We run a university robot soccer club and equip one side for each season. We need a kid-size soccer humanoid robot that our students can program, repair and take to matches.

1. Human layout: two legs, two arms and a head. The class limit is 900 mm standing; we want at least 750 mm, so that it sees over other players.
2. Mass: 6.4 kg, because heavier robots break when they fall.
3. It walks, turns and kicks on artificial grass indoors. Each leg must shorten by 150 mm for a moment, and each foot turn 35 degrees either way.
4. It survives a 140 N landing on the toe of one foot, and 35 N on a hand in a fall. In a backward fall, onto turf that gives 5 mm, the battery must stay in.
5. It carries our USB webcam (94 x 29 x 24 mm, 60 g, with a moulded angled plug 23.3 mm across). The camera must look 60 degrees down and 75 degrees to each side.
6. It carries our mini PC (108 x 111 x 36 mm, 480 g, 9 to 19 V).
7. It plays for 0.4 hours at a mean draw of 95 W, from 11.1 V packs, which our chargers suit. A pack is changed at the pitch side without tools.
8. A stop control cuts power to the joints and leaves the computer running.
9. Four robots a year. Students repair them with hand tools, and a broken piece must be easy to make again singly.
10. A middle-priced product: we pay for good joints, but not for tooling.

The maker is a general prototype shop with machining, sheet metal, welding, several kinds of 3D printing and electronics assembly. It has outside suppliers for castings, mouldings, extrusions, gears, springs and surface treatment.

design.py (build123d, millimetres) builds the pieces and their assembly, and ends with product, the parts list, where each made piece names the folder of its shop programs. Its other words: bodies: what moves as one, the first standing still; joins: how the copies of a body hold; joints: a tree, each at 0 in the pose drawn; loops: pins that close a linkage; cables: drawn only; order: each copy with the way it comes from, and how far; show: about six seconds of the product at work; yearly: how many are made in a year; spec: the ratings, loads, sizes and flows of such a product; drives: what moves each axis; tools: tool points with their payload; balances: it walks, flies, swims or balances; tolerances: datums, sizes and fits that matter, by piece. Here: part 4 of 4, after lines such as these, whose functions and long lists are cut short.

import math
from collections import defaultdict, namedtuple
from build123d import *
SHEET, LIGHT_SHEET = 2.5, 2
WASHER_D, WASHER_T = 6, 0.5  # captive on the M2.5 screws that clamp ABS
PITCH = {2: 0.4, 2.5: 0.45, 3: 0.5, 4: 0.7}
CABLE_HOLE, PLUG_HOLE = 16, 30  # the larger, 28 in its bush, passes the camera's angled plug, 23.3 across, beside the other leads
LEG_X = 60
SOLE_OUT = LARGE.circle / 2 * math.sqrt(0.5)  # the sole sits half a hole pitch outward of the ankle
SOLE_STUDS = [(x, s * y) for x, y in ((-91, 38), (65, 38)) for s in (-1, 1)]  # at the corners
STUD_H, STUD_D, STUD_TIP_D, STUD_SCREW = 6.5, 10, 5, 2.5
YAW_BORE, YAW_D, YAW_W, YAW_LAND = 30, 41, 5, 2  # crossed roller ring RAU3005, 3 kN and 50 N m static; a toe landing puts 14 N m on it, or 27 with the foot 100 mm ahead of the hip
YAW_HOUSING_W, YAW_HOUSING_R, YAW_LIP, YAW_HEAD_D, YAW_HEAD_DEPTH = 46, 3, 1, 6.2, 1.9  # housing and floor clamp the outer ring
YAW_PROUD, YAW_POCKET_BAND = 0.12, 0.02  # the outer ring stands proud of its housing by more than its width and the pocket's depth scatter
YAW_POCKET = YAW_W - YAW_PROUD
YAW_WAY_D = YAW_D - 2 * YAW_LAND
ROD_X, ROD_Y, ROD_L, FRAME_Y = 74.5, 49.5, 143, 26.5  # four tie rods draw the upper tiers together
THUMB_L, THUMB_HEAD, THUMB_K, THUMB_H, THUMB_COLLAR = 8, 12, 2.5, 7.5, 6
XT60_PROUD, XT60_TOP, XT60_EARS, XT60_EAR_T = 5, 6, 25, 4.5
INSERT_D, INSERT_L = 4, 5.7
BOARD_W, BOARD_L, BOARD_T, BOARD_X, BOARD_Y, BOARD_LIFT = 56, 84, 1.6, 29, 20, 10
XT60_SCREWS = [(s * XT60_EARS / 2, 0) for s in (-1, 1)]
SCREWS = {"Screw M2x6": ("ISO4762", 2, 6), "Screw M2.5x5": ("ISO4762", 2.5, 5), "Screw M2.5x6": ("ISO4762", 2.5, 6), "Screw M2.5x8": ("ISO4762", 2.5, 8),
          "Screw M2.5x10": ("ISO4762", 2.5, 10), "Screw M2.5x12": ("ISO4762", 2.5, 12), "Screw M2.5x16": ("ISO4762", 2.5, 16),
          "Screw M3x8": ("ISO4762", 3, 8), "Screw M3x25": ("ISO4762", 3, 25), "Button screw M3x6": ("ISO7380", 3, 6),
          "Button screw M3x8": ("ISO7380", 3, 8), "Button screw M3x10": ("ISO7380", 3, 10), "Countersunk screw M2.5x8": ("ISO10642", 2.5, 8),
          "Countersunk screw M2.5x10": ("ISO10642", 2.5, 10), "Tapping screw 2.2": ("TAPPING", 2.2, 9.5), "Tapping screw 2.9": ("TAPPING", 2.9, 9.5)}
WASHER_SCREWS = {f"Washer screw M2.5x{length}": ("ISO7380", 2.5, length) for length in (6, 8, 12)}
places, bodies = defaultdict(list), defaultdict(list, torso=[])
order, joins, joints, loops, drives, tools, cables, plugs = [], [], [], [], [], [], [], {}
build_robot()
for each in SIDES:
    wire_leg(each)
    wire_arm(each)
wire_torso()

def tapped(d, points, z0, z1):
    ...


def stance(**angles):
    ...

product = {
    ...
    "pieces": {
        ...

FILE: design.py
        "Angled power plug": {"bought": "angled barrel plug 5.5 x 2.5, 5 A", "material": "PVC", "finish": "black plastic", "grams": 4},
        "Angled USB plug": {"bought": "angled USB-A plug, moulded on its lead", "material": "PVC", "finish": "black plastic", "grams": 4},
        "Battery": {"bought": "lithium polymer battery pack 3S 11.1 V 4.5 Ah 30C, with protection board, thermistor, pull tab and XT60 lead",
                    "material": "lithium polymer", "finish": "#2028a0 plastic", "grams": 350},
        "Battery plug": {"bought": "XT60 plug, 60 A, on the pack's lead", "material": "PA6", "finish": "yellow plastic", "grams": 3.5},
        "Battery socket": {"bought": "XT60 panel socket, 60 A, with two M2.5 nuts", "material": "PA6", "finish": "yellow plastic", "grams": 5,
                           "threads": tapped(2.5, XT60_SCREWS, 0, XT60_EAR_T)},
        "Webcam": {"bought": "USB webcam 5 V, 640 x 480 at 30 Hz, without its clip", "material": "ABS", "finish": "black plastic", "grams": 60},
        "Main switch": {"bought": "rocker switch 21 x 15, 1-pole, 10 A", "material": "PA6", "finish": "black plastic", "grams": 4},
        "Stop switch": {"bought": "rocker switch 21 x 15, 1-pole, 10 A", "material": "PA6", "finish": "red plastic", "grams": 4},
        "Cable bush": {"bought": "split nylon snap bush for a 16 mm hole", "material": "PA6", "finish": "black plastic", "grams": 0.4},
        "Neck bush": {"bought": f"split nylon snap bush for a {PLUG_HOLE} mm hole", "material": "PA6", "finish": "black plastic", "grams": 0.8},
        "Elbow bush": {"bought": "long split nylon snap bush for a 12 mm hole, grip 8.5", "material": "PA6", "finish": "black plastic", "grams": 0.6},
        "Edge guard": {"bought": f"self-adhesive rubber edge guard for {SHEET} mm sheet, 25 long", "material": "rubber", "finish": "black rubber", "grams": 0.2},
        "Foam pad": {"bought": "self-adhesive foam pad 40 x 12 x 3", "material": "foam", "finish": "black rubber", "grams": 0.2},
        "Thick foam pad": {"bought": "self-adhesive foam pad 40 x 12 x 5", "material": "foam", "finish": "black rubber", "grams": 0.3},
        "Computer spacer": {"bought": "aluminium round spacer M3 x 15, plain, outside 6", "material": "aluminium", "finish": "aluminium", "grams": 0.8},
        "Board standoff": {"bought": f"STANDOFF M3x{BOARD_LIFT}"},
        "Insert": {"bought": f"INSERT M3x{INSERT_L}"},
        "Tie rod": {"bought": f"ROD M4x{ROD_L}"},
        "Clinch nut M3": {"bought": "CLINCH M3"},
        "Clinch nut M4": {"bought": "CLINCH M4"},
        "Locknut M2.5": {"bought": "ISO10511 M2.5"},
        "Locknut M4": {"bought": "ISO10511 M4"},
        "Thumb screw": {"bought": f"knurled thumb screw DIN 464 M3 x {THUMB_L}", "material": "steel", "finish": "blackened steel", "grams": 3.7,
                        "threads": [{"male": True, "d": 3, "pitch": PITCH[3], "from": [0, 0, 0], "to": [0, 0, -THUMB_L]}]},
        **{name: {"bought": f"button head screw M{d} x {length} with captive washer {WASHER_D} x {WASHER_T} and nylon locking patch", "material": "steel",
                  "finish": "blackened steel", "grams": round(0.22 + 0.03 * length, 1),
                  "threads": [{"male": True, "d": d, "pitch": PITCH[d], "from": [0, 0, 0], "to": [0, 0, WASHER_T - length]}]}
           for name, (_, d, length) in WASHER_SCREWS.items()},
        **{name: {"bought": f"{standard} {'' if standard == 'TAPPING' else 'M'}{d}x{length}", "finish": "blackened steel"}
           for name, (standard, d, length) in SCREWS.items()},
    },
    "bodies": dict(bodies),
    "joins": joins,
    "joints": joints,
    "loops": loops,
    "drives": drives,
    "tools": tools,
    "cables": cables,
    "order": order,
    "tolerances": {"Yaw housing": {"datums": [[(YAW_D + YAW_HOUSING_W) / 4, 0, 0], [0, 0, -YAW_POCKET / 2]],
                                   "features": [{"at": [(YAW_D + YAW_WAY_D) / 4, 0, -YAW_POCKET], "place": YAW_POCKET_BAND}]}},
    "balances": True,
    "show": [
        {"move": stance(thigh=15, shank=15, shoulder_pitch=0, shoulder_roll=10, elbow=60, hip_roll=0, ankle_roll=0, neck_pan=55, head_tilt=10), "seconds": 1},
        {"move": stance(neck_pan=-45, head_tilt=25, left_hip_roll=10, left_ankle_roll=-10, right_hip_roll=-10, right_ankle_roll=10), "seconds": 0.8},
        {"move": stance(left_thigh=50, left_shank=40, left_hip_yaw=15, left_shoulder_pitch=-30, right_shoulder_pitch=30, neck_pan=-15, head_tilt=45), "seconds": 0.7},
        {"move": stance(left_thigh=15, left_shank=15, left_hip_yaw=0, shoulder_pitch=0), "seconds": 0.5},
        {"move": stance(left_hip_roll=-10, left_ankle_roll=10, right_hip_roll=10, right_ankle_roll=-10, head_tilt=60), "seconds": 0.7},
        {"move": stance(right_thigh=15, right_shank=60, right_hip_yaw=10, right_shoulder_pitch=40, left_shoulder_pitch=-35, shoulder_roll=30), "seconds": 0.8},
        {"move": stance(right_thigh=62, right_shank=-5, right_hip_yaw=0, right_shoulder_pitch=-50, left_shoulder_pitch=50, head_tilt=15, neck_pan=0), "seconds": 0.5},
        {"move": stance(thigh=10, shank=10, hip_roll=0, ankle_roll=0, shoulder_pitch=140, shoulder_roll=25, elbow=20, head_tilt=-15), "seconds": 1.2},
        {"move": {joint["name"]: 0 for joint in joints if "range" in joint}, "seconds": 1},
    ],
    # The loads are a landing on one toe at twice the robot's weight, half of that weight on a hand as it falls, which turns the arm's servos back,
    # and the pack on its door in a backward fall: 1.5 J, stopped in 5 mm of turf.
    # It does not get up by itself: the parallelograms leave it no pitch axis at hip or ankle.
    "spec": {"grams": 6400, "volts": 11.1, "watts": 95, "run_hours": 0.4,
             "loads": [{"on": "Sole-1", "newtons": 140, "way": [0, 0, 1], "at": [LEG_X + SOLE_OUT, SOLE_STUDS[0][0], STUD_H]},
                       {"on": "Hand ring-1", "newtons": 35, "way": [0, 0, 1]},
                       {"on": "Battery door-1", "newtons": 310, "way": [0, 1, 0]}]},
}
